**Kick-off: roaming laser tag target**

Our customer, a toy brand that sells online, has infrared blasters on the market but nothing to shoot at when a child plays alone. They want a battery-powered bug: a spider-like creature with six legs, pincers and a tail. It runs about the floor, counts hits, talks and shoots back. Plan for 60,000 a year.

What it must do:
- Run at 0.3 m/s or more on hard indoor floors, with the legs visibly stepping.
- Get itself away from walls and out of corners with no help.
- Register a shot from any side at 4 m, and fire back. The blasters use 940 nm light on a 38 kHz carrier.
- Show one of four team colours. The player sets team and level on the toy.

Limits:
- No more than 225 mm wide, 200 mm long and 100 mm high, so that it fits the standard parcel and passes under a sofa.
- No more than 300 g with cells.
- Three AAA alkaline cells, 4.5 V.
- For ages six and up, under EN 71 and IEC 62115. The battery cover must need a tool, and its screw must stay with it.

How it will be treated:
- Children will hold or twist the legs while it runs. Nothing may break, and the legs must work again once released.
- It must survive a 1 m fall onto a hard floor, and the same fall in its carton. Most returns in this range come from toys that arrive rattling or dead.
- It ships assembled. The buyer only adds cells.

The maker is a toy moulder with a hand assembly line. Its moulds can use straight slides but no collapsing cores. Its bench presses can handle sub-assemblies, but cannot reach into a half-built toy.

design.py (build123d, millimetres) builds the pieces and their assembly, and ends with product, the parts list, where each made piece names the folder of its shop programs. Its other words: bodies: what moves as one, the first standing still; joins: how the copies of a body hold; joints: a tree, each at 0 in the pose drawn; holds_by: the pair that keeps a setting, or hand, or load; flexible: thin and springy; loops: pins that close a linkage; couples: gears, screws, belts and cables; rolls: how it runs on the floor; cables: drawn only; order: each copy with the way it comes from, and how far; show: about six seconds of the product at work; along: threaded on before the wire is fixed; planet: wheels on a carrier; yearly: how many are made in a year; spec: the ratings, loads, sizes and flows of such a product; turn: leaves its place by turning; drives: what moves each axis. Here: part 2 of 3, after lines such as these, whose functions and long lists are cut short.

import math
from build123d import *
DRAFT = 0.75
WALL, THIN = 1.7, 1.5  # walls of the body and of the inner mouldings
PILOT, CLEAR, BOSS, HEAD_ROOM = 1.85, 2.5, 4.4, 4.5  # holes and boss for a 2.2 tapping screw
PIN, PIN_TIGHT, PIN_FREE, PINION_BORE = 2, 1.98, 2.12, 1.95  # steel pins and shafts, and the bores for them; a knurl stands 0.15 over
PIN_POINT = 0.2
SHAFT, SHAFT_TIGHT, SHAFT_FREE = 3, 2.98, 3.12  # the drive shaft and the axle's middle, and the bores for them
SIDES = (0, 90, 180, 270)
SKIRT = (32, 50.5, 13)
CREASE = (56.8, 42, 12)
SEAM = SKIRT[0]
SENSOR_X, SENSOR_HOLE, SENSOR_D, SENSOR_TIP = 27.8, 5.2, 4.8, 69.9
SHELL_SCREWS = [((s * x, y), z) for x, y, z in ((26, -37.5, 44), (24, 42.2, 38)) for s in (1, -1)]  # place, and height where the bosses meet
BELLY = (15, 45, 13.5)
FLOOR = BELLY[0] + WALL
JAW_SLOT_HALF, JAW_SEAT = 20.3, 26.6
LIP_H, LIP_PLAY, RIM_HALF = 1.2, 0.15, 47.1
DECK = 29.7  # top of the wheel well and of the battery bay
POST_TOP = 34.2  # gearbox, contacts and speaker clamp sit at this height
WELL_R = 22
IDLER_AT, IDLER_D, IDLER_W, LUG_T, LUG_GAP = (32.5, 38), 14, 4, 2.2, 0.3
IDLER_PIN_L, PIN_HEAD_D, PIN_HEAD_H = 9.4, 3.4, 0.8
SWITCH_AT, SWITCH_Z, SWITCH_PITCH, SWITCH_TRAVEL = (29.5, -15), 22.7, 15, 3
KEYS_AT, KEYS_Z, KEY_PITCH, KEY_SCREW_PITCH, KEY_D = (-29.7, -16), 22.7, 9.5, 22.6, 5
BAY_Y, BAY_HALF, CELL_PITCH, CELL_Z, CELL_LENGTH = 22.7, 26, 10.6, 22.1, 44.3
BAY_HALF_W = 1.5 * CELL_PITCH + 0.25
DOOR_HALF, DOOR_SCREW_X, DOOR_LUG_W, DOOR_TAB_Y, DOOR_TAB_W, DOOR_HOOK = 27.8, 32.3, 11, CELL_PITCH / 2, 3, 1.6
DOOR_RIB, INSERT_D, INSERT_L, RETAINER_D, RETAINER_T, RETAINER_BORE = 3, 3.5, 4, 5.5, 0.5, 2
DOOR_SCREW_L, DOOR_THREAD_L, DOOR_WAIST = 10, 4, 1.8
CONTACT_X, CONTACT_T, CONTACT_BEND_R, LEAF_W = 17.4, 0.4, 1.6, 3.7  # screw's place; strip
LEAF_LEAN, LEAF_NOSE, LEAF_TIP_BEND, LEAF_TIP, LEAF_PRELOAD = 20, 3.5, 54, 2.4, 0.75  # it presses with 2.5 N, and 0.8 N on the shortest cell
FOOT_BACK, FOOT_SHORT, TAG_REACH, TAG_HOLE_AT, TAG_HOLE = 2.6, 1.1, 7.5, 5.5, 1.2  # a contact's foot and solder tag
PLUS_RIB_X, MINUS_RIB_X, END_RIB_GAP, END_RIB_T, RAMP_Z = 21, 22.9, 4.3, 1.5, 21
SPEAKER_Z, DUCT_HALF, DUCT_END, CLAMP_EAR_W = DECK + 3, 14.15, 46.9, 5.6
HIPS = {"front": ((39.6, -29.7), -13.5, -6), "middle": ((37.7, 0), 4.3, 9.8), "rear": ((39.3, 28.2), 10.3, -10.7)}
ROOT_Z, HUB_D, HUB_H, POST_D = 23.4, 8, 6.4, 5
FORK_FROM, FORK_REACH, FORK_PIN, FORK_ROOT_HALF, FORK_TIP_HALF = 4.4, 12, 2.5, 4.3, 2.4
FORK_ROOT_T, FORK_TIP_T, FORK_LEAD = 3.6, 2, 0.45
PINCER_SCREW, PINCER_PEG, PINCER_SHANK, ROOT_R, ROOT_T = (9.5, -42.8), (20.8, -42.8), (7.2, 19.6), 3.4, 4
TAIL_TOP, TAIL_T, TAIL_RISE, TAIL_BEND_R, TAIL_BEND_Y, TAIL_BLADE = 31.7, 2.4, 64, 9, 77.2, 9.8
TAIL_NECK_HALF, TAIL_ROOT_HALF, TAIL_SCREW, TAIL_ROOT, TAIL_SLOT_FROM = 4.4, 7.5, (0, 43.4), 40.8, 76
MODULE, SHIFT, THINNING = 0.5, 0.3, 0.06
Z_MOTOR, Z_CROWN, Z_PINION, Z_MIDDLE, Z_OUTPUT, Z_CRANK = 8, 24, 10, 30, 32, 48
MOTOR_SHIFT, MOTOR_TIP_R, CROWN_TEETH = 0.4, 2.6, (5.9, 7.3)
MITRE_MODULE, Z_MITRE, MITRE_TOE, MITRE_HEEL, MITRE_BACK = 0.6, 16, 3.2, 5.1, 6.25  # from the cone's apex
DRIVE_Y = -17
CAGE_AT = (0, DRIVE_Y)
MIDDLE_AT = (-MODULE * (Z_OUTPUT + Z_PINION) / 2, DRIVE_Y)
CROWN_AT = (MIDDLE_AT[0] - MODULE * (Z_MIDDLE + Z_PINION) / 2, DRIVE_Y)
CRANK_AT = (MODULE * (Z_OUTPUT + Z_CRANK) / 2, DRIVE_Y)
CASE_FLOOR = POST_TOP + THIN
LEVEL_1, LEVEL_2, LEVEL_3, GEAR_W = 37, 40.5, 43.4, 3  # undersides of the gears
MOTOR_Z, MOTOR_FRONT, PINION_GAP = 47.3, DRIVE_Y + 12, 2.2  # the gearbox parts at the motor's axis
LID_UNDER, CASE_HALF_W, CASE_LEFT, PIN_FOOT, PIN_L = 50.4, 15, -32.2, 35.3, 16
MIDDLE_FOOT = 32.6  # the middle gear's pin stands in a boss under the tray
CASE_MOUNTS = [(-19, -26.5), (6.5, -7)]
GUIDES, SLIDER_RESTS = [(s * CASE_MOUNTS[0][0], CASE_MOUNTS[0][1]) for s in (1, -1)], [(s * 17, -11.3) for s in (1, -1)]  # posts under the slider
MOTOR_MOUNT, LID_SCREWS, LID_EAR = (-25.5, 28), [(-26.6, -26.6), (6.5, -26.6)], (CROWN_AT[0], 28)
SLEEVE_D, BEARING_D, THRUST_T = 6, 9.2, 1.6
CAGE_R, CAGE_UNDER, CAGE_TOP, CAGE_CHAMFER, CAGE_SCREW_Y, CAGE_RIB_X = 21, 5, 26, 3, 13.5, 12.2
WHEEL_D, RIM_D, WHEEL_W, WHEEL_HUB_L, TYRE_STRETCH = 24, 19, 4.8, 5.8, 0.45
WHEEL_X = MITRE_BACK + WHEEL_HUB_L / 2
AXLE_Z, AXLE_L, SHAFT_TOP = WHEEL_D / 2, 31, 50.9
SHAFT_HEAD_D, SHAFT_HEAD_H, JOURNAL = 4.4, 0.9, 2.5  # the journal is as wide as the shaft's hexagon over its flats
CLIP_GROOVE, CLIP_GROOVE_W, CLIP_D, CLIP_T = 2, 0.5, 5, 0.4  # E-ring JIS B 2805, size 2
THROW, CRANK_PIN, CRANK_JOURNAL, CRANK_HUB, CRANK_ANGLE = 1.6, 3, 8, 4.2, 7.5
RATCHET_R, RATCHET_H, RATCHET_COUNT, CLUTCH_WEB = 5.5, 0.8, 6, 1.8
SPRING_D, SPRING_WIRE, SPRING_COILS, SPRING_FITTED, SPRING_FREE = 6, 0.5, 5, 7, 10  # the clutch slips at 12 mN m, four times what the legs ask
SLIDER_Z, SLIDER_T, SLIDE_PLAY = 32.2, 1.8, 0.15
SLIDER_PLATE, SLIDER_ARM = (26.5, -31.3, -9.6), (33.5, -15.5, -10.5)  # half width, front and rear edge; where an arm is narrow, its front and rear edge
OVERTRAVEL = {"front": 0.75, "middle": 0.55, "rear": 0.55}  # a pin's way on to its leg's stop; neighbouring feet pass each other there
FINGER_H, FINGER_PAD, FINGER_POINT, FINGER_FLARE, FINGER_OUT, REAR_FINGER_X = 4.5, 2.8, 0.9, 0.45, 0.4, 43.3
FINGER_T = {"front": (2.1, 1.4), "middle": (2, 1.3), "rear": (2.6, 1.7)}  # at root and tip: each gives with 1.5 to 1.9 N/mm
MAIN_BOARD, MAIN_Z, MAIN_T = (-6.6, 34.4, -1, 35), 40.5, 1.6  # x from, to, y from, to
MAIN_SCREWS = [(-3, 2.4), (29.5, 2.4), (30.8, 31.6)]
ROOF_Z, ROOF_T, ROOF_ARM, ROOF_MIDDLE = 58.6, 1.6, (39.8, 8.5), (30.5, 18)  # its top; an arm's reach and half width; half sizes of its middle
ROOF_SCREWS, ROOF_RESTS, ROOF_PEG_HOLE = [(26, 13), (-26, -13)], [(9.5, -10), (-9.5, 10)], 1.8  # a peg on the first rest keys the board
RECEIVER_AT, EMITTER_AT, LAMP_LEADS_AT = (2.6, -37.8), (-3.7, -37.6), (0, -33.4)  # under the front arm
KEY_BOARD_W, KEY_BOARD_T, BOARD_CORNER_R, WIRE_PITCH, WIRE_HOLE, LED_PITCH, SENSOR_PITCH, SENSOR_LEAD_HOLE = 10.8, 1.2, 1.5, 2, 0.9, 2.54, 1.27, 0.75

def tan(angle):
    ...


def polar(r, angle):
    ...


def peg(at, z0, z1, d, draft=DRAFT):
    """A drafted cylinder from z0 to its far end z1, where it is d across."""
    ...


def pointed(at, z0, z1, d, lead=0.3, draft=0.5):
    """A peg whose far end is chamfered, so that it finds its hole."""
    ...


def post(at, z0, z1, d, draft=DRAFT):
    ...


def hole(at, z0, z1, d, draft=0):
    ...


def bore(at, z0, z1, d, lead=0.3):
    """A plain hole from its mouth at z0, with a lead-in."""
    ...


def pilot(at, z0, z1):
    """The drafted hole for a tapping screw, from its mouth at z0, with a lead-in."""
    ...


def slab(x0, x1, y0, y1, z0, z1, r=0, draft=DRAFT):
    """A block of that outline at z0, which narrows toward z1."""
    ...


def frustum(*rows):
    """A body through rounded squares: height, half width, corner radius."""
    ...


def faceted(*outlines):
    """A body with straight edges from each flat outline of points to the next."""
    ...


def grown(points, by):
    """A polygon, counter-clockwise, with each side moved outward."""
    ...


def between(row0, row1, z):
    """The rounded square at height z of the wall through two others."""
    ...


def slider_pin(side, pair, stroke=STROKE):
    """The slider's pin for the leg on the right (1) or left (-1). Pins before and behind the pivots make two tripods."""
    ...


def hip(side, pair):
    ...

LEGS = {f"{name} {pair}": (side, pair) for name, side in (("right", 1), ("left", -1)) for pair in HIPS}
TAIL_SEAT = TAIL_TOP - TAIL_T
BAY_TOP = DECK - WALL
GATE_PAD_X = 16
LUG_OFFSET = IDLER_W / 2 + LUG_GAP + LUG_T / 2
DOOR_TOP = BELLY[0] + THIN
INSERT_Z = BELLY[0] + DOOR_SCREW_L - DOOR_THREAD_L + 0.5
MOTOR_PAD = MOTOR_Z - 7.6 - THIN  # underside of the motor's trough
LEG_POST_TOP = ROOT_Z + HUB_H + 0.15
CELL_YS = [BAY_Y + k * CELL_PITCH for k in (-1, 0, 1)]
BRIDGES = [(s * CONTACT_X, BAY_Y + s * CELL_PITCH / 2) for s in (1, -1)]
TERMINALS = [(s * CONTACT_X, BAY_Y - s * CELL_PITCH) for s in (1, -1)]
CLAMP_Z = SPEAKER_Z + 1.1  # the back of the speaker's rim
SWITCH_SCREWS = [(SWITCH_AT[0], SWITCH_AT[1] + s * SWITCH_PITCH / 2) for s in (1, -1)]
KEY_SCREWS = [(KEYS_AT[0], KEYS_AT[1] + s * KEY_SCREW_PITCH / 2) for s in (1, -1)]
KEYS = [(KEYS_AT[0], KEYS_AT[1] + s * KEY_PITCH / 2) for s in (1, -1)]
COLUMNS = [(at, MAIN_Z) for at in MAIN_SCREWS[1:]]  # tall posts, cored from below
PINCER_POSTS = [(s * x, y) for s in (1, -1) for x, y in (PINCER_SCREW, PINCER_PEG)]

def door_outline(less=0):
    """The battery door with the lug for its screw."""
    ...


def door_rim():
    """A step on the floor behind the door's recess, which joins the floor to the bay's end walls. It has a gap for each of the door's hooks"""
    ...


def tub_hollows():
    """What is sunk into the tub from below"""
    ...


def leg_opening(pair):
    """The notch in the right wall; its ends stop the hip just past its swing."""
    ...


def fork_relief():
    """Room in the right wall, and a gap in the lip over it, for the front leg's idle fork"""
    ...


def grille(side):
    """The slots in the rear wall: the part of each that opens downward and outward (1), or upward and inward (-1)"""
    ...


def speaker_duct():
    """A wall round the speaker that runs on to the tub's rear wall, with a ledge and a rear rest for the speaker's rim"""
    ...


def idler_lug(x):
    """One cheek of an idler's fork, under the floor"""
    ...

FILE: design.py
def make_tub():
    floor, knee = between(BELLY, SKIRT, FLOOR), between(BELLY, SKIRT, SEAM - 5)
    lip = [between(SKIRT, CREASE, z) for z in (SEAM, SEAM + LIP_H)]
    with BuildPart() as tub:
        add(frustum(BELLY, SKIRT))
        add(frustum(*[(z, half - 1.05 * WALL - LIP_PLAY, r - WALL - LIP_PLAY) for z, half, r in lip]))
        add(frustum((FLOOR, floor[1] - 1.05 * WALL, floor[2] - WALL), (knee[0], RIM_HALF - 0.1, knee[2] - WALL),
                    (SEAM + 2, RIM_HALF, knee[2] - WALL)), mode=Mode.SUBTRACT)
        # openings for legs, pincers, tail and sound
        notches = [*[leg_opening(pair) for pair in HIPS], *fork_relief()]
        add([*notches, *[n.mirror(Plane.YZ) for n in notches],
             slab(-JAW_SLOT_HALF, JAW_SLOT_HALF, -SKIRT[1] - 3, -BELLY[1], SEAM + 2, JAW_SEAT),
             slab(-TAIL_ROOT_HALF - 0.25, TAIL_ROOT_HALF + 0.25, BELLY[1], SKIRT[1] + 3, SEAM + 2, TAIL_SEAT)], mode=Mode.SUBTRACT)
        add([*grille(1), *grille(-1)], mode=Mode.SUBTRACT)
        add(slab(GATE_PAD_X - 4, GATE_PAD_X + 4, SKIRT[1] - 1, SKIRT[1], SEAM, SEAM - 1.2))  # pad for the mould's gate
        # wheel well, battery bay and speaker duct
        root, insert_top = FLOOR - 0.5, INSERT_Z + INSERT_L
        add([peg(CAGE_AT, root, DECK, 2 * (WELL_R + WALL)),
             slab(-BAY_HALF - WALL, BAY_HALF + WALL, BAY_Y - BAY_HALF_W - WALL, BAY_Y + BAY_HALF_W + WALL, root, DECK, 1 + WALL, 0.5),
             slab(-13.5, 13.5, DRIVE_Y + WELL_R - 6, BAY_Y, root, DECK),
             slab(BAY_HALF, DOOR_SCREW_X + DOOR_LUG_W / 2 + THIN, BAY_Y - DOOR_LUG_W / 2 - THIN, BAY_Y + DOOR_LUG_W / 2 + THIN, root, DOOR_TOP + WALL, 1),
             peg((DOOR_SCREW_X, BAY_Y), root, insert_top, 2 * INSERT_D)])
        add(door_rim())
        add(speaker_duct())
        # posts, bosses and the webs that tie them
        screwed = [*[(at, DECK, POST_TOP, 5.3) for at in (*BRIDGES, *TERMINALS)], (CASE_MOUNTS[1], DECK, POST_TOP, 5.6), (MOTOR_MOUNT, DECK - 1, MOTOR_PAD, 6),
                   *[(at, root, top, 7) for at, top in COLUMNS], (MAIN_SCREWS[0], DECK, MAIN_Z, 6.4), (TAIL_SCREW, root, TAIL_SEAT, 6.4),
                   *[(at, root, SWITCH_Z, 6.7) for at in SWITCH_SCREWS], *[(at, root, KEYS_Z, 6) for at in KEY_SCREWS]]
        within = frustum(BELLY, between(BELLY, SKIRT, CREASE[0])).moved(Pos(0, 0, 0.5))  # nothing breaks through the leaning wall
        add([peg(at, z0, z1, BOSS, 0.5) & within for at, z0, z1, _ in screwed])
        spigots = [*[(at, DECK, POST_TOP, 5.6) for at in GUIDES],
                   *[(at, root, JAW_SEAT + ROOT_T - 0.1, 7) for at in PINCER_POSTS]]
        add([pointed(at, z0, z1, BOSS) for at, z0, z1, _ in spigots])
        add([peg(at, root, z, HEAD_ROOM + 2.8, 0.5) & within for at, z in SHELL_SCREWS])
        add([*[peg(at, root, SLIDER_Z - 0.1, BOSS + 2, 0.5) for at in GUIDES], *[peg(at, DECK, SLIDER_Z - 0.1, 2.6) for at in SLIDER_RESTS]])
        add([slab(-0.6, 0.6, BAY_Y + BAY_HALF_W + 1, TAIL_SCREW[1] - 1.4, root, TAIL_SEAT - 0.5, draft=0.5),
             *[slab(BAY_HALF + 1, x - 1.4, y - 1.3, y + 1.3, root, top, draft=0.5) for (x, y), top in (((DOOR_SCREW_X, BAY_Y), insert_top - 0.5), (MAIN_SCREWS[2], DECK - 0.5))],
             slab(BRIDGES[1][0], 0.3 - DUCT_HALF, BRIDGES[1][1] - 1.3, BRIDGES[1][1] + 1.3, DECK, CLAMP_Z - 0.05, draft=0.5),
             *[slab(s * PINCER_SCREW[0], s * PINCER_PEG[0], PINCER_PEG[1] + 0.2, PINCER_PEG[1] + 1.6, root, JAW_SEAT, draft=0.5) for s in (1, -1)]])
        for at in (hip(*leg) for leg in LEGS.values()):
            add([peg(at, root, ROOT_Z - 0.05, HUB_D - 0.8), peg(at, ROOT_Z - 0.1, LEG_POST_TOP, POST_D - 0.05, 0.5)])
        add([idler_lug(s * IDLER_AT[0] + u * LUG_OFFSET) for s in (1, -1) for u in (1, -1)])
        add(tub_hollows(), mode=Mode.SUBTRACT)
        # holes
        pilots = [(at, top, top - deep) for at, _, top, deep in screwed + spigots]
        pilots += [(hip(*leg), LEG_POST_TOP, LEG_POST_TOP - 7.6) for leg in LEGS.values()]
        add([p for at, z0, z1 in pilots for p in pilot(at, z0, z1)], mode=Mode.SUBTRACT)
        add([*[peg(at, z, z - THIN, CLEAR, 0) for at, z in SHELL_SCREWS],
             peg(CAGE_AT, DECK, BAY_TOP, BEARING_D + 0.2, 0), peg((DOOR_SCREW_X, BAY_Y), INSERT_Z, DOOR_TOP, 2.7, 0.5),
             *[peg(at, FLOOR, BELLY[0], KEY_D + 0.5, 0) for at in KEYS],
             slab(SWITCH_AT[0] - 2, SWITCH_AT[0] + 2, SWITCH_AT[1] - 3.5, SWITCH_AT[1] + 3.5, FLOOR, BELLY[0], 0.5),
             *[slab(s * (CONTACT_X + 2.7), s * (BAY_HALF - 0.3), y - END_RIB_GAP / 2 + 0.03, y + END_RIB_GAP / 2 - 0.03, DECK, BAY_TOP, draft=0)
               for s in (1, -1) for y in CELL_YS]], mode=Mode.SUBTRACT)
        bore((DOOR_SCREW_X, BAY_Y), insert_top, INSERT_Z, INSERT_D)  # the door screw pulls its insert onto the floor of this hole
        with Locations(*[Location((s * IDLER_AT[0], IDLER_AT[1], IDLER_D / 2), (0, 90, 0)) for s in (1, -1)]):
            Cylinder(PIN_TIGHT / 2, 2 * LUG_OFFSET + LUG_T + 1, mode=Mode.SUBTRACT)
    return tub.part


def make_battery_door():
    with BuildPart() as door:
        extrude(door_outline(0.2), THIN)
        for y in (BAY_Y - DOOR_TAB_Y, BAY_Y + DOOR_TAB_Y):  # tabs that hook over the tub's floor
            add(slab(0.2 - DOOR_HALF, 1.8 - DOOR_HALF, y - DOOR_TAB_W / 2, y + DOOR_TAB_W / 2, DOOR_TOP, FLOOR + 1.4, draft=0))
            add(slab(-DOOR_HALF - DOOR_HOOK, 1.8 - DOOR_HALF, y - DOOR_TAB_W / 2, y + DOOR_TAB_W / 2, FLOOR + 0.1, FLOOR + 1.4, draft=0))
        for x in (-16, 16):  # ribs under the cells
            add(slab(x - 0.6, x + 0.6, BAY_Y - 14, BAY_Y + 14, DOOR_TOP, CELL_Z - 5.25, draft=0))
        for k, high in ((0.5, DOOR_RIB), (1.42, DOOR_RIB - 1.2)):  # ribs between and beside the cells keep the door shut in a fall
            for y in (BAY_Y - k * CELL_PITCH, BAY_Y + k * CELL_PITCH):
                add(slab(1 - BAY_HALF, BAY_HALF - 0.5, y - 0.6, y + 0.6, DOOR_TOP, DOOR_TOP + high))
        hole((DOOR_SCREW_X, BAY_Y), BELLY[0], DOOR_TOP, 2.7)
    return door.part


def leaf_path():
    """Flat length from the screw to the first bend, and of the leaf's upright part, so that its crest presses on the cell."""
    r, lean = CONTACT_BEND_R + CONTACT_T / 2, math.radians(LEAF_LEAN)
    length = POST_TOP + CONTACT_T / 2 - CELL_Z - r - 2 * r * math.sin(lean) - LEAF_NOSE * math.cos(lean)
    crest = CELL_LENGTH / 2 - LEAF_PRELOAD + CONTACT_T / 2
    return crest - CONTACT_X - r + LEAF_NOSE * math.sin(lean) + 2 * r * (1 - math.cos(lean)), length


def contact(leaves, y0, y1):
    """A foot from y0 to y1 round its screw, with leaves that hang into the battery bay"""
    flat, length = leaf_path()
    r = CONTACT_BEND_R + CONTACT_T / 2
    with BuildPart() as body:
        for y in leaves:
            with BuildSketch(Plane.XZ.offset(-y)):
                with BuildLine():
                    run = Line((0, CONTACT_T / 2), (flat, CONTACT_T / 2))
                    run = JernArc(run @ 1, run % 1, r, -90)
                    run = Line(run @ 1, run @ 1 + (run % 1) * length)
                    run = JernArc(run @ 1, run % 1, r, -LEAF_LEAN)
                    run = Line(run @ 1, run @ 1 + (run % 1) * LEAF_NOSE)
                    run = JernArc(run @ 1, run % 1, r, LEAF_TIP_BEND)
                    Line(run @ 1, run @ 1 + (run % 1) * LEAF_TIP)
                trace(line_width=CONTACT_T)
            extrude(amount=LEAF_W / 2, both=True)
        add(slab(-FOOT_BACK, flat - FOOT_SHORT, y0, y1, 0, CONTACT_T, draft=0))
        hole((0, 0), 0, CONTACT_T, CLEAR)
    return body.part


def make_bridge_contact():
    return contact((-CELL_PITCH / 2, CELL_PITCH / 2), -(CELL_PITCH + LEAF_W) / 2, (CELL_PITCH + LEAF_W) / 2)


def make_terminal_contact():
    with BuildPart() as terminal:
        add(contact((0,), -TAG_REACH, CLAMP_EAR_W / 2))
        hole((0, -TAG_HOLE_AT), 0, CONTACT_T, TAG_HOLE)  # the lead is soldered in
    return terminal.part


CLAMP_EAR_Z = POST_TOP + CONTACT_T
BUTTON_FLANGE_Z = FLOOR + 0.4  # clear of the floor, so that no key stays pressed


def make_speaker_clamp():
    """The duct's lid. It presses on the speaker's rim, and its four ears clamp the battery contacts"""
    half = CONTACT_X - FOOT_BACK - 0.2
    with BuildPart() as clamp:
        with BuildSketch(Plane((0, BAY_Y, CLAMP_Z))):
            Circle(half)
            Rectangle(2 * half, DUCT_END - BAY_Y, align=(Align.CENTER, Align.MIN))
            with Locations((0, -CELL_PITCH - CLAMP_EAR_W / 2)):
                Rectangle(2 * half, CELL_PITCH + CLAMP_EAR_W, align=(Align.CENTER, Align.MIN))
        extrude(amount=THIN)
        for x, y in (*BRIDGES, *TERMINALS):
            s = math.copysign(1, x)
            add(slab(s * (half - 1.8), x + s * CLAMP_EAR_W / 2, y - CLAMP_EAR_W / 2, y + CLAMP_EAR_W / 2, CLAMP_EAR_Z, CLAMP_EAR_Z + THIN, 0.8, 0))
            hole((x, y), CLAMP_EAR_Z, CLAMP_EAR_Z + THIN, CLEAR)
        add(slab(0.3 - DUCT_HALF, DUCT_HALF - 0.3, DUCT_END - 1.1, DUCT_END, CLAMP_Z, TAIL_TOP + 0.3, draft=0))  # it shuts the gap over the tail
        bore((0, BAY_Y), CLAMP_Z, CLAMP_Z + THIN, SPEAKER_D - 3.4)
    return clamp.part


def make_button():  # a silicone cap on the tactile switch
    seat = KEYS_Z - 5
    with BuildPart() as button:
        post((0, 0), BUTTON_FLANGE_Z, BELLY[0] - 0.8, KEY_D - 0.1, 1)
        fillet(button.edges().sort_by(Axis.Z)[0], 0.8)
        post((0, 0), BUTTON_FLANGE_Z, seat + 0.9, KEY_D + 2, 0)
        hole((0, 0), seat + 0.9, seat, 3.42)
    return button.part


def make_idler():
    with BuildPart() as idler:
        Cylinder(IDLER_D / 2, IDLER_W)
        chamfer(idler.edges().filter_by(GeomType.CIRCLE), 0.6)
        with BuildSketch(Plane.XY.offset(IDLER_W / 2), Plane.YX.offset(IDLER_W / 2)):
            Circle(IDLER_D / 2 - 1.8)
            Circle(2.4, mode=Mode.SUBTRACT)
        extrude(amount=-1.2, mode=Mode.SUBTRACT)
        bore((0, 0), IDLER_W / 2, -IDLER_W / 2, PIN_FREE)
    return idler.part


# ---------------------------------------------------------------- gearbox
LID_TOP = LID_UNDER + THIN
CROWN_FACE = MOTOR_Z - MOTOR_TIP_R - 0.15
MOTOR_REAR, MOTOR_TOP = MOTOR_FRONT + 25, 2 * MOTOR_Z - MOTOR_PAD
SPRING_Z = LEVEL_1 + CLUTCH_WEB
COLLAR_SPIGOT = 3
CRANK_HUB_TOP = SPRING_Z + SPRING_FITTED - COLLAR_SPIGOT  # the collar is pressed down to it, which sets the spring
CLIP_Z, HEXAGON_TOP, SLEEVE_TOP = LEVEL_3 + 0.05, LEVEL_3 - 0.6, LEVEL_1 - 0.2


def involute(angle):
    return math.tan(angle) - angle


def half_tooth(teeth, shift, r, module=MODULE):
    """Half the angle, in degrees, that a 20 degree involute tooth takes at radius r."""
    pitch_r, pressure = module * teeth / 2, math.radians(20)
    thick = module * (math.pi / 2 + 2 * shift * math.tan(pressure)) - THINNING
    return math.degrees(thick / (2 * pitch_r) + involute(pressure) - involute(math.acos(min(1, pitch_r * math.cos(pressure) / r))))


def toothed(z, flank_points, root_r, teeth, first):
    """A gear's outline at height z. flank_points: radius and half angle at the foot, middle and tip of a flank."""
    with BuildSketch(Plane.XY.offset(z)) as outline:
        with BuildLine():
            (foot_r, foot), _, (tip_r, tip) = flank_points
            for a in (first + k * 360 / teeth for k in range(teeth)):
                for s in (-1, 1):
                    ThreePointArc(*[polar(r, a + s * half) for r, half in flank_points])
                Line(polar(tip_r, a - tip), polar(tip_r, a + tip))
                b, gap = a + 360 / teeth, 180 / teeth - foot
                ThreePointArc(polar(foot_r, a + foot), polar(root_r, a + foot + gap), polar(foot_r, b - foot))
        make_face()
    return outline.sketch


def spur(teeth, shift, z0, z1, first=0, tip_r=None):
    """Involute teeth with round roots; the first tooth points to that angle."""
    pitch_r = MODULE * teeth / 2
    tip_r, root_r = tip_r or pitch_r + MODULE * (1 + shift), pitch_r - MODULE * (1.25 - shift)
    foot_r = max(root_r + 0.25 * MODULE, polar(pitch_r, 20)[0] - 0.2 * MODULE)
    radii = (foot_r, (foot_r + tip_r) / 2, tip_r)
    with BuildPart() as gear:
        extrude(toothed(z0, [(r, half_tooth(teeth, shift, r)) for r in radii], root_r, teeth, first), z1 - z0, dir=(0, 0, 1))
    return gear.part


def make_motor_pinion():
    length = DC_MOTOR_SHAFT_L - PINION_GAP  # it is pressed on until it is flush with the shaft's end
    with BuildPart() as pinion:
        add(spur(Z_MOTOR, MOTOR_SHIFT, 1.2, length, 180 / Z_MOTOR, MOTOR_TIP_R))
        post((0, 0), 0, 1.2, 2 * MOTOR_TIP_R + 0.4, 0)
        bore((0, 0), 0, length, PINION_BORE)
    return pinion.part


def crown_section(r):
    """A crown tooth at radius r: the rack that fits the motor's pinion where the two roll."""
    rolling, base = r * Z_MOTOR / Z_CROWN, polar(MODULE * Z_MOTOR / 2, 20)[0]
    half = math.pi * r / Z_CROWN - rolling * math.radians(half_tooth(Z_MOTOR, MOTOR_SHIFT, rolling)) - THINNING
    slope = math.tan(math.acos(base / rolling))
    side = [(min(half + (depth - rolling) * slope, 0.46 * 2 * math.pi * r / Z_CROWN), MOTOR_Z - depth) for depth in (MOTOR_TIP_R + 0.2, MOTOR_TIP_R - 0.8)]
    return [(r, w, z) for w, z in side] + [(r, -w, z) for w, z in side[::-1]]


def make_crown_gear():
    tooth = faceted(*[crown_section(r) for r in (CROWN_TEETH[0], sum(CROWN_TEETH) / 2, CROWN_TEETH[1])])
    with BuildPart() as gear:
        post((0, 0), LEVEL_3, CROWN_FACE, 2 * CROWN_TEETH[1] + 0.4, 0)
        add(spur(Z_PINION, SHIFT, LEVEL_2 - 0.3, LEVEL_3, 180 / Z_PINION))
        with PolarLocations(0, Z_CROWN):
            add(tooth)
        post((0, 0), CROWN_FACE, CROWN_FACE + 1, 4.2, 0)
        bore((0, 0), LEVEL_2 - 0.3, CROWN_FACE + 1, PIN_FREE, 0.2)
    return gear.part


def make_middle_gear():
    with BuildPart() as gear:
        add(spur(Z_PINION, SHIFT, LEVEL_1 - 0.2, LEVEL_2, 180 / Z_PINION))
        add(spur(Z_MIDDLE, -SHIFT, LEVEL_2, LEVEL_3 - 0.6))
        bore((0, 0), LEVEL_1 - 0.2, LEVEL_3, PIN_FREE, 0.2)
    return gear.part


def make_output_gear():
    """It slips onto the drive shaft's hexagon, and a clip holds it there."""
    with BuildPart() as gear:
        add(spur(Z_OUTPUT, -SHIFT, LEVEL_1, LEVEL_1 + GEAR_W))
        hole((0, 0), LEVEL_1 + GEAR_W, LEVEL_1 + CLUTCH_WEB, 11.4)
        post((0, 0), LEVEL_1 + CLUTCH_WEB, LEVEL_3, 4.7, 0.5)
        with BuildSketch(Plane.XY.offset(LEVEL_1)):
            RegularPolygon(JOURNAL / 2 + 0.04, 6, major_radius=False)
        extrude(amount=LEVEL_3 - LEVEL_1, mode=Mode.SUBTRACT)
        hole((0, 0), LEVEL_1, LEVEL_1 + 0.4, JOURNAL - 0.05, 40)
    return gear.part


def ratchet(more=0):
    """The clutch's ridges: 45 degree flanks, which ride out of their grooves either way."""
    with BuildPart() as ridges:
        with BuildSketch(Plane.YZ.offset(1.5)):
            with Locations((0, LEVEL_1)):
                Trapezoid(2 * (RATCHET_H + more) + 0.3, RATCHET_H + more, 45, align=(Align.CENTER, Align.MIN))
        extrude(amount=RATCHET_R - 1.7 + 4 * more)
    return [ridges.part.rotate(Axis.Z, k * 360 / RATCHET_COUNT) for k in range(RATCHET_COUNT)]


def make_crank_gear():
    with BuildPart() as gear:
        add(spur(Z_CRANK, SHIFT, LEVEL_1, LEVEL_1 + GEAR_W, 180 / Z_CRANK))
        hole((0, 0), LEVEL_1 + GEAR_W, SPRING_Z, 20)
        add(ratchet(0.04), mode=Mode.SUBTRACT)
        hole((0, 0), LEVEL_1, SPRING_Z, CRANK_HUB + 0.2)
    return gear.part


def make_crank():
    flange = CASE_FLOOR + 0.1
    with BuildPart() as crank:
        post((0, 0), flange, LEVEL_1, 2 * RATCHET_R, 0)
        post((0, 0), flange, POST_TOP + 0.05, CRANK_JOURNAL, 0)
        post((THROW, 0), POST_TOP + 0.05, SLIDER_Z - 1.1, CRANK_PIN, 0)
        chamfer(crank.edges().sort_by(Axis.Z)[0], 1)
        add(ratchet())
        post((0, 0), LEVEL_1, CRANK_HUB_TOP, CRANK_HUB - 0.05, 0.5)
        bore((0, 0), CRANK_HUB_TOP, PIN_FOOT, PIN_TIGHT, 0.2)
    return crank.part


def make_clutch_spring():
    with BuildPart() as spring:
        post((0, 0), 0, SPRING_FITTED, SPRING_D, 0)
        hole((0, 0), 0, SPRING_FITTED, SPRING_D - 2 * SPRING_WIRE)
    return spring.part


def make_spring_collar():
    seat = SPRING_Z + SPRING_FITTED
    with BuildPart() as collar:
        post((0, 0), seat, seat + THIN, SPRING_D + 1.4, 0)
        post((0, 0), seat, seat - COLLAR_SPIGOT, SPRING_D - 2 * SPRING_WIRE - 0.4)
        bore((0, 0), seat - COLLAR_SPIGOT, seat + THIN, PIN_TIGHT)
    return collar.part


def gear_room(z, wall):
    """The gear compartment from the parting to z, less a wall. It is round about the crank gear."""
    with BuildPart() as room:
        for height, inset in ((MOTOR_Z, wall), (z, wall + abs(z - MOTOR_Z) * tan(DRAFT))):
            left, front, rear = CASE_LEFT + inset, DRIVE_Y - CASE_HALF_W + inset, DRIVE_Y + CASE_HALF_W - inset
            step_x, step_y = MIDDLE_AT[0] + 0.5 + inset, MOTOR_FRONT - 0.1 - inset
            with BuildSketch(Plane.XY.offset(height)) as plan:
                with BuildLine():
                    Polyline((CRANK_AT[0], rear), (step_x, rear), (step_x, step_y), (left, step_y), (left, front), (CRANK_AT[0], front))
                    ThreePointArc((CRANK_AT[0], front), (CRANK_AT[0] + CASE_HALF_W - inset, DRIVE_Y), (CRANK_AT[0], rear))
                make_face()
                fillet(plan.vertices().group_by(Axis.X)[0].sort_by(Axis.Y)[0], 4 - inset)
        loft(ruled=True)
    return room.part


def trough(z, inset):
    """The motor's trough from the parting to z."""
    return slab(CASE_LEFT + inset, 2 * CROWN_AT[0] - CASE_LEFT - inset, MOTOR_FRONT - 0.1 - THIN + inset, MOTOR_REAR + 0.2 + THIN - inset, MOTOR_Z, z, draft=0.5)


def bearing_seat(y):
    """Room for the motor's bearing at that end of its can."""
    return Solid.make_cylinder(DC_MOTOR_BOSS / 2 + 0.05, 4, Plane((CROWN_AT[0], y - 2, MOTOR_Z), z_dir=(0, 1, 0)))


def gearbox_half(gear_z, motor_z):
    """Both compartments, with notches for the motor's bearings and tags."""
    wall = math.copysign(THIN, gear_z - MOTOR_Z)
    with BuildPart() as half:
        add([gear_room(gear_z, 0), trough(motor_z, 0)])
        add([gear_room(gear_z - wall, THIN), trough(motor_z - wall, THIN)], mode=Mode.SUBTRACT)
        add([bearing_seat(MOTOR_FRONT), bearing_seat(MOTOR_REAR)], mode=Mode.SUBTRACT)
        for x in (CROWN_AT[0] - MOTOR_TAG_X, CROWN_AT[0] + MOTOR_TAG_X):
            add(slab(x - 1, x + 1, MOTOR_REAR - 1, MOTOR_REAR + 3, MOTOR_Z, MOTOR_Z + wall), mode=Mode.SUBTRACT)
    return half.part


def make_gearbox_tray():
    boss_top = LID_UNDER + 1
    with BuildPart() as tray:
        add(gearbox_half(POST_TOP, MOTOR_PAD))
        add(slab(CASE_LEFT + 0.2, LID_EAR[0] + 3, MOTOR_REAR + 1, LID_EAR[1] + 3, MOTOR_PAD + THIN, MOTOR_PAD, 1, 0))  # shelf behind the motor
        add(slab(CASE_LEFT + 0.4, LID_EAR[0] + 3, MOTOR_REAR + 1, MOTOR_REAR + THIN + 0.4, MOTOR_PAD + THIN, MOTOR_Z - 3.3))
        post(CAGE_AT, POST_TOP, CAGE_TOP + THRUST_T, BEARING_D - 0.1, 0.5)  # bearing of the cage
        post(CAGE_AT, CASE_FLOOR, SLEEVE_TOP - 0.1, BEARING_D, 0)  # the lifted toy's cage hangs on this, by the output gear and its clip
        hole(CAGE_AT, CAGE_TOP + THRUST_T, SLEEVE_TOP - 0.1, SLEEVE_D + 0.15, 0.5)
        bore(CAGE_AT, CAGE_TOP + THRUST_T, CAGE_TOP + THRUST_T + 0.3, SLEEVE_D + 0.3)
        bore(CRANK_AT, CASE_FLOOR, POST_TOP, CRANK_JOURNAL + 0.2)
        post(MIDDLE_AT, POST_TOP, MIDDLE_FOOT - 1, BOSS)
        for at, foot, top in ((MIDDLE_AT, MIDDLE_FOOT, LEVEL_1 - 0.35), (CROWN_AT, PIN_FOOT, LEVEL_2 - 0.45)):
            post(at, CASE_FLOOR, top, 4, 0.5)
            bore(at, top, foot, PIN_TIGHT, 0.2)
        for at, root, top in (*[(at, CASE_FLOOR, boss_top) for at in LID_SCREWS], (LID_EAR, MOTOR_PAD + THIN, MOTOR_Z)):
            post(at, root, top, BOSS, 0.5)
            add(pilot(at, top, top - 7), mode=Mode.SUBTRACT)
        for at in (*CASE_MOUNTS, MOTOR_MOUNT):
            hole(at, POST_TOP, MOTOR_PAD + THIN if at == MOTOR_MOUNT else CASE_FLOOR, CLEAR)
    return tray.part


def make_gearbox_lid():
    with BuildPart() as lid:
        add(gearbox_half(LID_TOP, MOTOR_TOP))
        add(slab(LID_EAR[0] - 5, LID_EAR[0] + 5, MOTOR_REAR + 1, LID_EAR[1] + 3, MOTOR_Z, MOTOR_Z + THIN, draft=0))
        hole(LID_EAR, MOTOR_Z, MOTOR_Z + THIN, CLEAR)
        add(bearing_seat(MOTOR_REAR), mode=Mode.SUBTRACT)
        for at, low, d in ((CROWN_AT, CROWN_FACE + 1.2, PIN), (MIDDLE_AT, LEVEL_3 - 0.35, PIN), (CAGE_AT, LEVEL_3 + 2, JOURNAL),
                           (CRANK_AT, SPRING_Z + SPRING_FITTED + THIN + 0.25, PIN)):
            post(at, LID_UNDER, low, d + 2.2, 0.5)
            if at != MIDDLE_AT:
                post(at, LID_TOP, LID_TOP + 1, d + 2.6)
            bore(at, low, (MIDDLE_FOOT if at == MIDDLE_AT else PIN_FOOT) + PIN_L + 0.4, d + PIN_FREE - PIN)
        add(slab(-SENSOR_X - 2, 2 - SENSOR_X, -3.5, 3.5, MOTOR_TOP - THIN, MOTOR_TOP, 1, 0), mode=Mode.SUBTRACT)  # room for the left sensor's leads
        for at in LID_SCREWS:  # sockets that set the lid on the tray's bosses
            post(at, LID_TOP, LID_TOP + 1, BOSS + 2.8)
            bore(at, LID_UNDER, LID_UNDER + 1, BOSS + 0.2)
            hole(at, LID_UNDER, LID_TOP + 1, CLEAR)
    return lid.part


def finger_root(pair):
    """Where a right finger leaves the slider's arm: a little outside its pin, clear of the gearbox."""
    x, y = slider_pin(1, pair, 0)
    return REAR_FINGER_X if pair == "rear" else x + FINGER_OUT, SLIDER_ARM[1 + (y > DRIVE_Y)]


def right_fingers():
    """Three tapered blades that stand on the slider's right arm, each with a pad over its pointed pin. The rear one passes outside the middle one."""
    def edge(pair, s):
        (x, y), (root_t, tip_t), end = finger_root(pair), FINGER_T[pair], slider_pin(1, pair, 0)[1]
        return [(x + s * (root_t / 2 + FINGER_FLARE), y), (x + s * root_t / 2, y + math.copysign(4 * FINGER_FLARE, end - y)), (x + s * tip_t / 2, end)]

    (x, y), outer, inner = slider_pin(1, "rear", 0), edge("rear", 1), edge("rear", -1)
    outlines = (edge("front", -1) + edge("front", 1)[::-1] + edge("middle", 1) + edge("middle", -1)[::-1],
                [(outer[1][0], SLIDER_ARM[1]), outer[1], (outer[2][0], y + 1), (x, y + 1), (x, y - 1), (inner[2][0], y - 1), inner[1], inner[0], (inner[0][0], SLIDER_ARM[1])])
    with BuildPart() as fingers:
        for points in outlines:
            add(faceted(*[[(*p, SLIDER_Z + up) for p in grown(points, -up * tan(0.55))] for up in (0, FINGER_H)]))
        for at in (slider_pin(1, pair, 0) for pair in HIPS):
            post(at, SLIDER_Z, SLIDER_Z + FINGER_H, FINGER_PAD, 0.55)
            add(pointed(at, SLIDER_Z, ROOT_Z + HUB_H - FORK_TIP_T - 0.3 - FINGER_POINT, FORK_PIN - 0.05, FINGER_POINT))
    return fingers.solids()

def make_leg_slider():
    """Drawn at the middle of its travel. Each pin has a springy finger of its own, so that any leg can be forced on to its stop, whatever holds
    the others, with 8 N at most on its pin. With each leg turned to its stop and the slider at that end of its slots, all six pins drop in."""
    (half, front, rear), (narrow, arm_front, arm_rear), way = SLIDER_PLATE, SLIDER_ARM, 2 * (THROW + max(OVERTRAVEL.values()))
    end = REAR_FINGER_X + FINGER_T["rear"][0] / 2
    side = [(half, front), (half, DRIVE_Y - 5), (narrow, arm_front), (end, arm_front), (end, arm_rear), (narrow, arm_rear), (half, rear)]
    with BuildPart() as slider:
        with BuildSketch(Plane.XY.offset(SLIDER_Z)) as plan:
            Polygon(*side, *[(-x, y) for x, y in side[::-1]], align=None)
            fillet(plan.vertices().group_by(Axis.Y)[0], 3)
            with Locations(*GUIDES):
                SlotCenterToCenter(way, BOSS + SLIDE_PLAY, mode=Mode.SUBTRACT)
            with Locations(CAGE_AT):
                SlotCenterToCenter(way, BEARING_D + 0.6, mode=Mode.SUBTRACT)
            with Locations((MIDDLE_AT[0] + 1, DRIVE_Y)):
                SlotCenterToCenter(way + 2, BOSS + 1, mode=Mode.SUBTRACT)
        extrude(amount=SLIDER_T)
        fingers = right_fingers()
        add([*fingers, *[finger.mirror(Plane.YZ) for finger in fingers]])
        for up, taper in ((0, 0), (SLIDER_T - 0.5, -40)):  # the crank's yoke, and its lead-in
            with BuildSketch(Plane((*CRANK_AT, SLIDER_Z + up))):
                SlotCenterToCenter(2 * THROW + 0.8, CRANK_PIN + SLIDE_PLAY, rotation=90)
            extrude(amount=SLIDER_T - up, taper=taper, mode=Mode.SUBTRACT)
    return slider.part


# ---------------------------------------------------------------- wheel cage
CAGE_SCREWS = [(0, s * CAGE_SCREW_Y) for s in (1, -1)]
CAGE_SPIGOT = 0.8


def cage_ribs(z0, z1):
    """The two walls that carry the axle."""
    with BuildPart() as ribs:
        for s in (1, -1):
            add(slab(s * (CAGE_RIB_X - 0.1), s * (CAGE_RIB_X + 1.7), -CAGE_R, CAGE_R, z0, z1, draft=0.5))
    return ribs.part


def axle_seat():
    with Locations(Location((0, 0, AXLE_Z), (0, 90, 0))):
        Cylinder(PIN_FREE / 2, AXLE_L + 2, mode=Mode.SUBTRACT)


def make_cage_top():
    ceiling, thrust, top = CAGE_TOP - THIN, AXLE_Z + MITRE_BACK + 0.1, SLEEVE_TOP
    with BuildPart() as cage:
        post((0, 0), AXLE_Z, CAGE_TOP, 2 * CAGE_R - 0.35)
        chamfer(cage.edges().sort_by(Axis.Z)[-1], 0.6)
        add(peg((0, 0), AXLE_Z, ceiling, 2 * (CAGE_R - THIN) - 0.35) - cage_ribs(ceiling, AXLE_Z), mode=Mode.SUBTRACT)
        axle_seat()
        post((0, 0), ceiling, thrust, SLEEVE_D)
        post((0, 0), CAGE_TOP, top, SLEEVE_D, 0.5)
        chamfer(cage.edges().sort_by(Axis.Z)[-1], 0.3)
        hole((0, 0), top, thrust + 4, SHAFT + 0.35, 0.5)
        bore((0, 0), thrust, thrust + 4, SHAFT_FREE)
        for at in CAGE_SCREWS:
            post(at, ceiling, AXLE_Z - CAGE_SPIGOT, BOSS, 0.5)
            add(pilot(at, AXLE_Z - CAGE_SPIGOT, ceiling - 4.5), mode=Mode.SUBTRACT)
    return cage.part


def cage_bowl(inset):
    with BuildPart() as bowl:
        r, low = CAGE_R - inset, CAGE_UNDER + inset
        with BuildSketch(Plane.XZ):
            Polygon((0, low), (r - CAGE_CHAMFER + 0.6 * inset, low), (r - 0.1, CAGE_UNDER + CAGE_CHAMFER + 0.4 * inset), (r, AXLE_Z), (0, AXLE_Z), align=None)
        revolve(axis=Axis.Z)
    return bowl.part


def cage_counterbores():
    return [peg(at, CAGE_UNDER, AXLE_Z - CAGE_SPIGOT - THIN, HEAD_ROOM) for at in CAGE_SCREWS]


def make_cage_bottom():
    with BuildPart() as cage:
        add(cage_bowl(0))
        add(cage_bowl(THIN) - cage_ribs(CAGE_UNDER + 1, AXLE_Z), mode=Mode.SUBTRACT)
        axle_seat()
        for at in CAGE_SCREWS:
            post(at, CAGE_UNDER + 1, AXLE_Z, HEAD_ROOM + 2.6)
            bore(at, AXLE_Z, AXLE_Z - CAGE_SPIGOT, BOSS + 0.12)
            hole(at, AXLE_Z, CAGE_UNDER, CLEAR)
        add(cage_counterbores(), mode=Mode.SUBTRACT)
        for x in (WHEEL_X, -WHEEL_X):
            add(slab(x - WHEEL_W / 2 - 0.7, x + WHEEL_W / 2 + 0.4, -11.3, 11.3, CAGE_UNDER + THIN, CAGE_UNDER, 0.6), mode=Mode.SUBTRACT)
    return cage.part


def make_mitre_gear():
    """The apex of its pitch cone is the origin. Its teeth are those of the spur gear on its back cone."""
    pitch_r, slant = MITRE_MODULE * Z_MITRE / 2, math.sqrt(2)

    def seen(up):  # a point of the flank, that far above the pitch cone, on the plane of the heel
        r, z = pitch_r + up / slant, pitch_r - up / slant
        return r * MITRE_HEEL / z, half_tooth(Z_MITRE * slant, 0, pitch_r * slant + up, MITRE_MODULE) * slant

    heel = toothed(MITRE_HEEL, [seen(up * MITRE_MODULE) for up in (-1, 0, 1)], seen(-1.25 * MITRE_MODULE)[0], Z_MITRE, 0)
    with BuildPart() as gear:
        loft([scale(heel, MITRE_TOE / MITRE_HEEL, about=(0, 0, 0), mode=Mode.PRIVATE), heel], ruled=True)
        add(peg((0, 0), 0, MITRE_HEEL, 2 * pitch_r + 0.7, 0), mode=Mode.INTERSECT)
        post((0, 0), MITRE_HEEL, MITRE_BACK, SHAFT + 2.4, 0)
        bore((0, 0), MITRE_TOE, MITRE_BACK, SHAFT_TIGHT, 0.25)
    return gear.part


def rim_keys():
    """Ribs across the rim, which keep the tyre from turning on it."""
    return [slab(RIM_D / 2 - 0.6, RIM_D / 2 + 0.45, -0.8, 0.8, -WHEEL_W / 2, 0, draft=0).rotate(Axis.Z, a) for a in range(30, 360, 60)]


def make_drive_wheel():
    """Its axis is z; a bead round the rim keeps the stretched tyre on."""
    r, half, hub = RIM_D / 2, WHEEL_W / 2, WHEEL_HUB_L / 2
    with BuildPart() as body:
        with BuildSketch(Plane.XZ):
            side = [(0, hub), (2.3, hub), (2.4, THIN / 2), (r - THIN, THIN / 2), (r - THIN + 0.05, half), (r, half), (r, 0.7), (r + 0.5, 0.5)]
            Polygon(*side, *[(x, -z) for x, z in side[::-1]], align=None)
        revolve(axis=Axis.Z)
        add(rim_keys())
        bore((0, 0), hub, -hub, PIN_TIGHT)
        bore((0, 0), -hub, 0, PIN_TIGHT)
    return body.part


def make_tyre():
    r, half = (RIM_D - TYRE_STRETCH) / 2, WHEEL_W / 2
    with BuildPart() as tyre:
        with BuildSketch(Plane.XZ) as section:
            side = [(RIM_D / 2 + 0.5, 0.55), (r, 0.8), (r, half), (WHEEL_D / 2, half)]
            Polygon(*side, *[(x, -z) for x, z in side[::-1]], align=None)
            fillet(section.vertices().group_by(Axis.X)[-1], 1.1)
        revolve(axis=Axis.Z)
        add(rim_keys(), mode=Mode.SUBTRACT)
    return tyre.part


def rod(length):
    """Steel wire from z = 0 up, pointed at both ends."""
    with BuildPart() as body:
        post((0, 0), 0, length, PIN, 0)
        chamfer(body.edges().filter_by(GeomType.CIRCLE), PIN_POINT)
    return body.part


def make_drive_shaft():
    """The mitre gear is pressed down to its head, on a knurl that passes no bearing. The cage hangs on that head."""
    toe = AXLE_Z + MITRE_TOE
    with BuildPart() as shaft:
        post((0, 0), toe - SHAFT_HEAD_H, toe, SHAFT_HEAD_D, 0)
        post((0, 0), toe, LEVEL_1, SHAFT, 0)
        with BuildSketch(Plane.XY.offset(LEVEL_1)):
            RegularPolygon(JOURNAL / 2, 6, major_radius=False)
        extrude(amount=HEXAGON_TOP - LEVEL_1)
        post((0, 0), HEXAGON_TOP, CLIP_Z, JOURNAL - 0.02, 0)
        post((0, 0), CLIP_Z, CLIP_Z + CLIP_GROOVE_W, CLIP_GROOVE, 0)
        post((0, 0), CLIP_Z + CLIP_GROOVE_W, SHAFT_TOP, JOURNAL - 0.02, 0)
        chamfer([shaft.edges().sort_by(Axis.Z)[k] for k in (0, -1)], PIN_POINT)
    return shaft.part


def make_axle():
    """Both wheels are pressed up to its thick middle; one of them takes the mitre gear along to its place."""
    with BuildPart() as axle:
        add(rod(AXLE_L).moved(Pos(0, 0, -AXLE_L / 2)))
        Cylinder(SHAFT / 2, 2 * MITRE_BACK)
        chamfer(axle.edges().filter_by(GeomType.CIRCLE).group_by(SortBy.RADIUS)[-1], PIN_POINT)
    return axle.part


def make_crank_shaft():
    return rod(PIN_L)


def make_idler_pin():
    """Its head bears on z = 0."""
    with BuildPart() as pin:
        post((0, 0), 0, -IDLER_PIN_L, PIN, 0)
        post((0, 0), 0, PIN_HEAD_H, PIN_HEAD_D, 0)
        chamfer([pin.edges().sort_by(Axis.Z)[k] for k in (0, -1)], PIN_POINT)
    return pin.part


# ---------------------------------------------------------------- circuit boards, bare
def row(at, count, angle=0, pitch=WIRE_PITCH):
    """Holes for the leads of a cable."""
    return [(at[0] + x, at[1] + y) for x, y in (polar((k - (count - 1) / 2) * pitch, angle) for k in range(count))]


def turned(at, angle):
    """A point, turned about the middle of the body."""
    return tuple(Vector(at).rotate(Axis.Z, angle))[:2]


def board(outline, thickness, holes):
    with BuildPart() as body:
        with BuildSketch() as plan:
            Polygon(*outline, align=None)
            fillet(plan.vertices(), BOARD_CORNER_R)
        extrude(amount=thickness)
        add([peg(at, 0, thickness, d, 0) for at, d in holes], mode=Mode.SUBTRACT)
    return body.part


MAIN_OUTLINE = [(MAIN_BOARD[i], MAIN_BOARD[j]) for i, j in ((0, 2), (1, 2), (1, 3), (0, 3))]
ROOF_QUARTER = [ROOF_ARM, (ROOF_MIDDLE[0], ROOF_ARM[1]), ROOF_MIDDLE, (ROOF_ARM[1], ROOF_MIDDLE[1]), ROOF_ARM[::-1]]
ROOF_OUTLINE = [(s * x, s * y) for s in (1, -1) for x, y in (*ROOF_QUARTER, *[(-x, y) for x, y in ROOF_QUARTER[::-1]])]
KEY_OUTLINE = [(s * x, s * y) for s in (1, -1) for x, y in ((2.4, -KEY_SCREW_PITCH / 2 - 3.2), (KEY_BOARD_W / 2, 1 - KEY_SCREW_PITCH / 2),
                                                             (KEY_BOARD_W / 2, KEY_SCREW_PITCH / 2 - 1), (2.4, KEY_SCREW_PITCH / 2 + 3.2))]


def make_main_board():
    return board(MAIN_OUTLINE, MAIN_T, [(at, CLEAR) for at in MAIN_SCREWS])


def make_roof_board():
    """A cross, whose arms reach into the four hoods."""
    lamps = [(at, WIRE_HOLE) for a in SIDES for at in row(turned(LAMP_LEADS_AT, a), 2, a, LED_PITCH)]
    sensors = [(at, SENSOR_LEAD_HOLE) for s in (1, -1) for at in row((s * SENSOR_X, 0), 3, 90, SENSOR_PITCH)]
    return board(ROOF_OUTLINE, ROOF_T, [*[(at, CLEAR) for at in ROOF_SCREWS], (ROOF_RESTS[0], ROOF_PEG_HOLE), *lamps, *sensors])


def make_key_board():
    return board(KEY_OUTLINE, KEY_BOARD_T, [*[(at, CLEAR) for at in row((0, 0), 2, 90, KEY_SCREW_PITCH)], *[(at, WIRE_HOLE) for at in row((0, 0), 3)]])


# ---------------------------------------------------------------- bought parts
SPEAKER_D = 28  # outside diameter
SPEAKER_H = 5  # depth over all
SPEAKER_RIM = 2  # width of the gasket on the rim
SPEAKER_RIM_H = 0.6  # gasket thickness
SPEAKER_TRAY = 2.6  # basket depth, rim to floor
SPEAKER_FLOOR = 22  # diameter of the basket's floor
SPEAKER_CUP = 13.5  # magnet cup diameter
SPEAKER_VENT = 2.2  # vents in the floor


def make_speaker_basket():
    a, b, g = SPEAKER_D / 2 - SPEAKER_RIM - 0.8, SPEAKER_FLOOR / 2, -SPEAKER_RIM_H
    with BuildPart() as basket:
        with BuildSketch(Plane.XZ):  # 0.5 mm sheet, pressed to a tray with a flat rim
            with BuildLine():
                Polyline((0, -SPEAKER_TRAY), (b, -SPEAKER_TRAY), (a, g), (SPEAKER_D / 2, g), (SPEAKER_D / 2, g - 0.5),
                         (a + 0.5, g - 0.5), (b + 0.4, -SPEAKER_TRAY - 0.5), (0, -SPEAKER_TRAY - 0.5), close=True)
            make_face()
        revolve(axis=Axis.Z)
        with PolarLocations((SPEAKER_CUP + SPEAKER_FLOOR) / 4, 6):
            Cylinder(SPEAKER_VENT / 2, 100, mode=Mode.SUBTRACT)
        with Locations((0, 0, -SPEAKER_H)):
            Cylinder(SPEAKER_CUP / 2, SPEAKER_H - SPEAKER_TRAY, align=(Align.CENTER, Align.CENTER, Align.MIN))  # the magnet in its cup
        fillet(basket.edges().group_by(Axis.Z)[0], 0.5)
    return basket.part


def make_speaker_cone():
    a, g, c = SPEAKER_D / 2 - SPEAKER_RIM, -SPEAKER_RIM_H, SPEAKER_CUP * 0.36
    roll, low = 0.07 * SPEAKER_D, -SPEAKER_TRAY + 0.6
    with BuildPart() as cone:
        with BuildSketch(Plane.XZ):  # rim, roll, cone and dome: one curve drawn twice, 0.25 mm apart
            with BuildLine():
                for up in (0, 0.25):
                    Line((a - 0.02, g + up), (a - 0.8, g + up))
                    ThreePointArc((a - 0.8, g + up), (a - 0.8 - roll / 2, g + up + 0.1 * roll), (a - 0.8 - roll, g + up))
                    Line((a - 0.8 - roll, g + up), (c, low + up))
                    ThreePointArc((c, low + up), (c / 2, low + up + 0.19 * c), (0, low + up + 0.25 * c))
                Line((a - 0.02, g), (a - 0.02, g + 0.25))
                Line((0, low + 0.25 * c), (0, low + 0.25 * c + 0.25))
            make_face()
        revolve(axis=Axis.Z)
    return cone.part


def make_speaker_gasket():
    with BuildPart() as gasket:
        Cylinder(SPEAKER_D / 2, SPEAKER_RIM_H, align=(Align.CENTER, Align.CENTER, Align.MAX))
        Cylinder(SPEAKER_D / 2 - SPEAKER_RIM, SPEAKER_RIM_H, align=(Align.CENTER, Align.CENTER, Align.MAX), mode=Mode.SUBTRACT)
    return gasket.part


def make_speaker_terminals():
    wide = (SPEAKER_FLOOR - SPEAKER_CUP) / 2 - 0.6
    with BuildPart() as terminals:
        with Locations((0, -(SPEAKER_FLOOR + SPEAKER_CUP) / 4, -SPEAKER_TRAY - 0.5)):
            Box(SPEAKER_CUP * 0.38, wide, 0.6, align=(Align.CENTER, Align.CENTER, Align.MAX))
        with Locations(*[(s * SPEAKER_CUP * 0.1, -(SPEAKER_FLOOR + SPEAKER_CUP) / 4, -SPEAKER_TRAY - 1.1) for s in (-1, 1)]):
            Cylinder(min(wide, SPEAKER_CUP * 0.2) * 0.4, 0.2, align=(Align.CENTER, Align.CENTER, Align.MAX))  # solder
    return terminals.part


DC_MOTOR_D = 20.1  # can diameter
DC_MOTOR_FLATS = [15.1]  # thickness over the can's flats; none if it is round
DC_MOTOR_BODY = 25  # length of the can and its end cap
DC_MOTOR_CAP = 5  # length of the end cap
DC_MOTOR_TABS = 3  # length of the terminals behind it
DC_MOTOR_SHAFT = 2  # shaft diameter, round
DC_MOTOR_SHAFT_L = 9  # shaft's end from the front
DC_MOTOR_BOSS = 6.1  # boss round the shaft, diameter
DC_MOTOR_BOSS_H = 1.6  # boss height
DC_MOTOR_SCREWS = []  # threads in the front from the middle, along x; none if it is clamped
DC_MOTOR_THREAD = 0  # their thread
DC_MOTOR_VENTS = []  # cooling windows in the can, height; none if closed


def dc_motor_helper(width, top, length):
    with BuildSketch(Plane.XY.offset(top)) as outline:
        Circle(width / 2)
        for flats in DC_MOTOR_FLATS:
            Rectangle(width + 1, flats + width - DC_MOTOR_D, mode=Mode.INTERSECT)
    return extrude(outline.sketch, -length)


def make_dc_motor_motor():
    top = Align.CENTER, Align.CENTER, Align.MAX
    with BuildPart() as motor:
        add(dc_motor_helper(DC_MOTOR_D, 0, DC_MOTOR_BODY - DC_MOTOR_CAP))
        fillet(motor.faces().sort_by(Axis.Z)[-1].edges(), 0.9)  # the can is drawn from sheet
        add(dc_motor_helper(DC_MOTOR_D - 1, DC_MOTOR_CAP - DC_MOTOR_BODY, DC_MOTOR_CAP))  # plastic end cap
        Cylinder(DC_MOTOR_BOSS / 2, DC_MOTOR_BOSS_H, align=(Align.CENTER, Align.CENTER, Align.MIN))
        Cylinder(DC_MOTOR_SHAFT / 2 + 0.02, 2 * DC_MOTOR_BOSS_H + 2, mode=Mode.SUBTRACT)
        with Locations((0, 0, -DC_MOTOR_BODY)):
            Cylinder(DC_MOTOR_BOSS / 2, DC_MOTOR_TABS / 2, align=top)  # rear bearing
        with Locations((-DC_MOTOR_D * 0.33, 0, -DC_MOTOR_BODY), (DC_MOTOR_D * 0.33, 0, -DC_MOTOR_BODY)):
            Box(0.4, DC_MOTOR_D * 0.1, DC_MOTOR_TABS, align=top)  # terminals
        for x in DC_MOTOR_SCREWS:
            with Locations((x, 0, 0)):
                Cylinder(DC_MOTOR_THREAD / 2, 6, mode=Mode.SUBTRACT)
        for high in DC_MOTOR_VENTS:
            with Locations((0, DC_MOTOR_D / 2, -high), (0, -DC_MOTOR_D / 2, -high)):
                Box(DC_MOTOR_D * 0.35, 4, high, mode=Mode.SUBTRACT)
    return motor.part


def make_dc_motor_shaft():
    with BuildPart() as shaft:
        with Locations((0, 0, -DC_MOTOR_BOSS_H - 0.9)):
            Cylinder(DC_MOTOR_SHAFT / 2, DC_MOTOR_SHAFT_L + DC_MOTOR_BOSS_H + 0.9, align=(Align.CENTER, Align.CENTER, Align.MIN))
        chamfer(shaft.edges().group_by(Axis.Z)[-1], 0.2)
    return shaft.part


TACT_SWITCH_W = 6  # body, both ways
TACT_SWITCH_H = 5  # height of the button's top over the board
TACT_SWITCH_HB = 3.5  # height of the body over the board
TACT_SWITCH_BUTTON = 3.5  # button diameter
TACT_SWITCH_RIM = 5  # height of the button's round part; below H if a square head for a cap stands on it
TACT_SWITCH_SQ = 0.0  # side of the square head, 0 if none
TACT_SWITCH_PX = 8  # terminals apart along x, middle of hole or pad
TACT_SWITCH_PY = 4.5  # terminals apart along y
TACT_SWITCH_LEG = 0.7  # terminal width
TACT_SWITCH_PIN = 0  # terminal length below the board's top, 0 for surface mount
TACT_SWITCH_SPAN = 9  # width over the terminals


def make_tact_switch_body():
    side, pin = TACT_SWITCH_W / 2, TACT_SWITCH_PX / 2
    leg = [(side - 0.3, 1), (side - 0.3, 1.3), (side + 0.7, 1.3), (side + 0.7, 0.3),
           (TACT_SWITCH_SPAN / 2, 0.3), (TACT_SWITCH_SPAN / 2, 0), (side + 0.4, 0), (side + 0.4, 1)]
    if TACT_SWITCH_PIN:  # kinked, so that it holds in the board until it is soldered
        leg = [(side - 0.3, 1), (side - 0.3, 1.3), (pin + 0.15, 1.3), (pin + 0.15, 0), (TACT_SWITCH_SPAN / 2, -1), (pin + 0.15, -2), (pin + 0.1, -TACT_SWITCH_PIN),
               (pin - 0.1, -TACT_SWITCH_PIN), (pin - 0.15, -2), (TACT_SWITCH_SPAN / 2 - 0.3, -1), (pin - 0.15, 0), (pin - 0.15, 1)]
    with BuildPart() as body:
        with Locations((0, 0, (TACT_SWITCH_HB - 0.4) / 2)):
            Box(TACT_SWITCH_W, TACT_SWITCH_W, TACT_SWITCH_HB - 0.4)
        with Locations((0, 0, TACT_SWITCH_HB - 0.2)):
            Box(TACT_SWITCH_W - 0.3, TACT_SWITCH_W - 0.3, 0.4)  # the steel cover
        with Locations(*[(s * 0.38 * TACT_SWITCH_W, t * 0.38 * TACT_SWITCH_W, TACT_SWITCH_HB + 0.1) for s in (-1, 1) for t in (-1, 1)]):
            Cylinder(0.07 * TACT_SWITCH_W, 0.2)  # the pegs that rivet it on
        with Locations((0, 0, TACT_SWITCH_HB)):
            Cylinder(TACT_SWITCH_BUTTON / 2 + 0.1, 2.6, mode=Mode.SUBTRACT)
        for y in (-TACT_SWITCH_PY / 2, TACT_SWITCH_PY / 2):
            with BuildSketch(Plane.XZ.offset(y)):
                with BuildLine():
                    Polyline(*leg, close=True)
                make_face()
                mirror(about=Plane.YZ)
            extrude(amount=TACT_SWITCH_LEG / 2, both=True)
    return body.part


def make_tact_switch_button():
    with BuildPart() as button:
        with Locations((0, 0, TACT_SWITCH_HB - 0.8)):
            Cylinder(TACT_SWITCH_BUTTON / 2, TACT_SWITCH_RIM - TACT_SWITCH_HB + 0.8, align=(Align.CENTER, Align.CENTER, Align.MIN))
        chamfer(button.faces().sort_by(Axis.Z)[-1].edges(), 0.15)
        if TACT_SWITCH_SQ:
            with Locations((0, 0, (TACT_SWITCH_RIM + TACT_SWITCH_H) / 2)):
                Box(TACT_SWITCH_SQ, TACT_SWITCH_SQ, TACT_SWITCH_H - TACT_SWITCH_RIM)  # a cap presses onto it
    return button.part


MOTOR_TAG_X = DC_MOTOR_D * 0.33


def cross_recess(top, across):
    for turn in (0, 90):
        with BuildSketch(Plane.XZ.rotated((0, 0, turn))) as wing:
            Polygon((-across / 2, top), (-0.3, top - 1.1), (0.3, top - 1.1), (across / 2, top), align=None)
        extrude(wing.sketch, 0.25, both=True, mode=Mode.SUBTRACT)


def tapping_screw(length, d=2.2, washer=0):
    """A pan head screw for plastics; with a washer, of that diameter, formed under its head."""
    base = 0.5 * bool(washer)
    with BuildPart() as screw:
        with BuildSketch(Plane.XZ) as section:
            Polygon((0, -length), (0.2, -length), (d / 2, 0.8 * d - length), (d / 2, 0), (2.1, 0), (2.1, 1.8), (0, 1.8), align=None)
            fillet(section.vertices().group_by(Axis.Y)[-1].sort_by(Axis.X)[-1], 0.8)
        revolve(axis=Axis.Z)
        if washer:
            post((0, 0), 0, base, washer, 0)
        cross_recess(1.8, 2.4)
    return screw.part


def make_screw():
    return tapping_screw(6.5)


def make_washer_screw():
    return tapping_screw(6, 2.3, 7)


def make_door_screw():  # a captive M2.5 screw for a 2 mm key: its shank is waisted behind the thread
    with BuildPart() as screw:
        post((0, 0), 0, DOOR_THREAD_L - DOOR_SCREW_L, DOOR_WAIST, 0)
        post((0, 0), DOOR_THREAD_L - DOOR_SCREW_L, -DOOR_SCREW_L, 2.5, 0)
        post((0, 0), 0, 2.5, 4.5, 0)
        chamfer([screw.edges().sort_by(Axis.Z)[k] for k in (0, -1)], 0.25)
        with BuildSketch(Plane.XY.offset(2.5)):
            RegularPolygon(1, 6, major_radius=False)
        extrude(amount=-1.3, mode=Mode.SUBTRACT)
    return screw.part
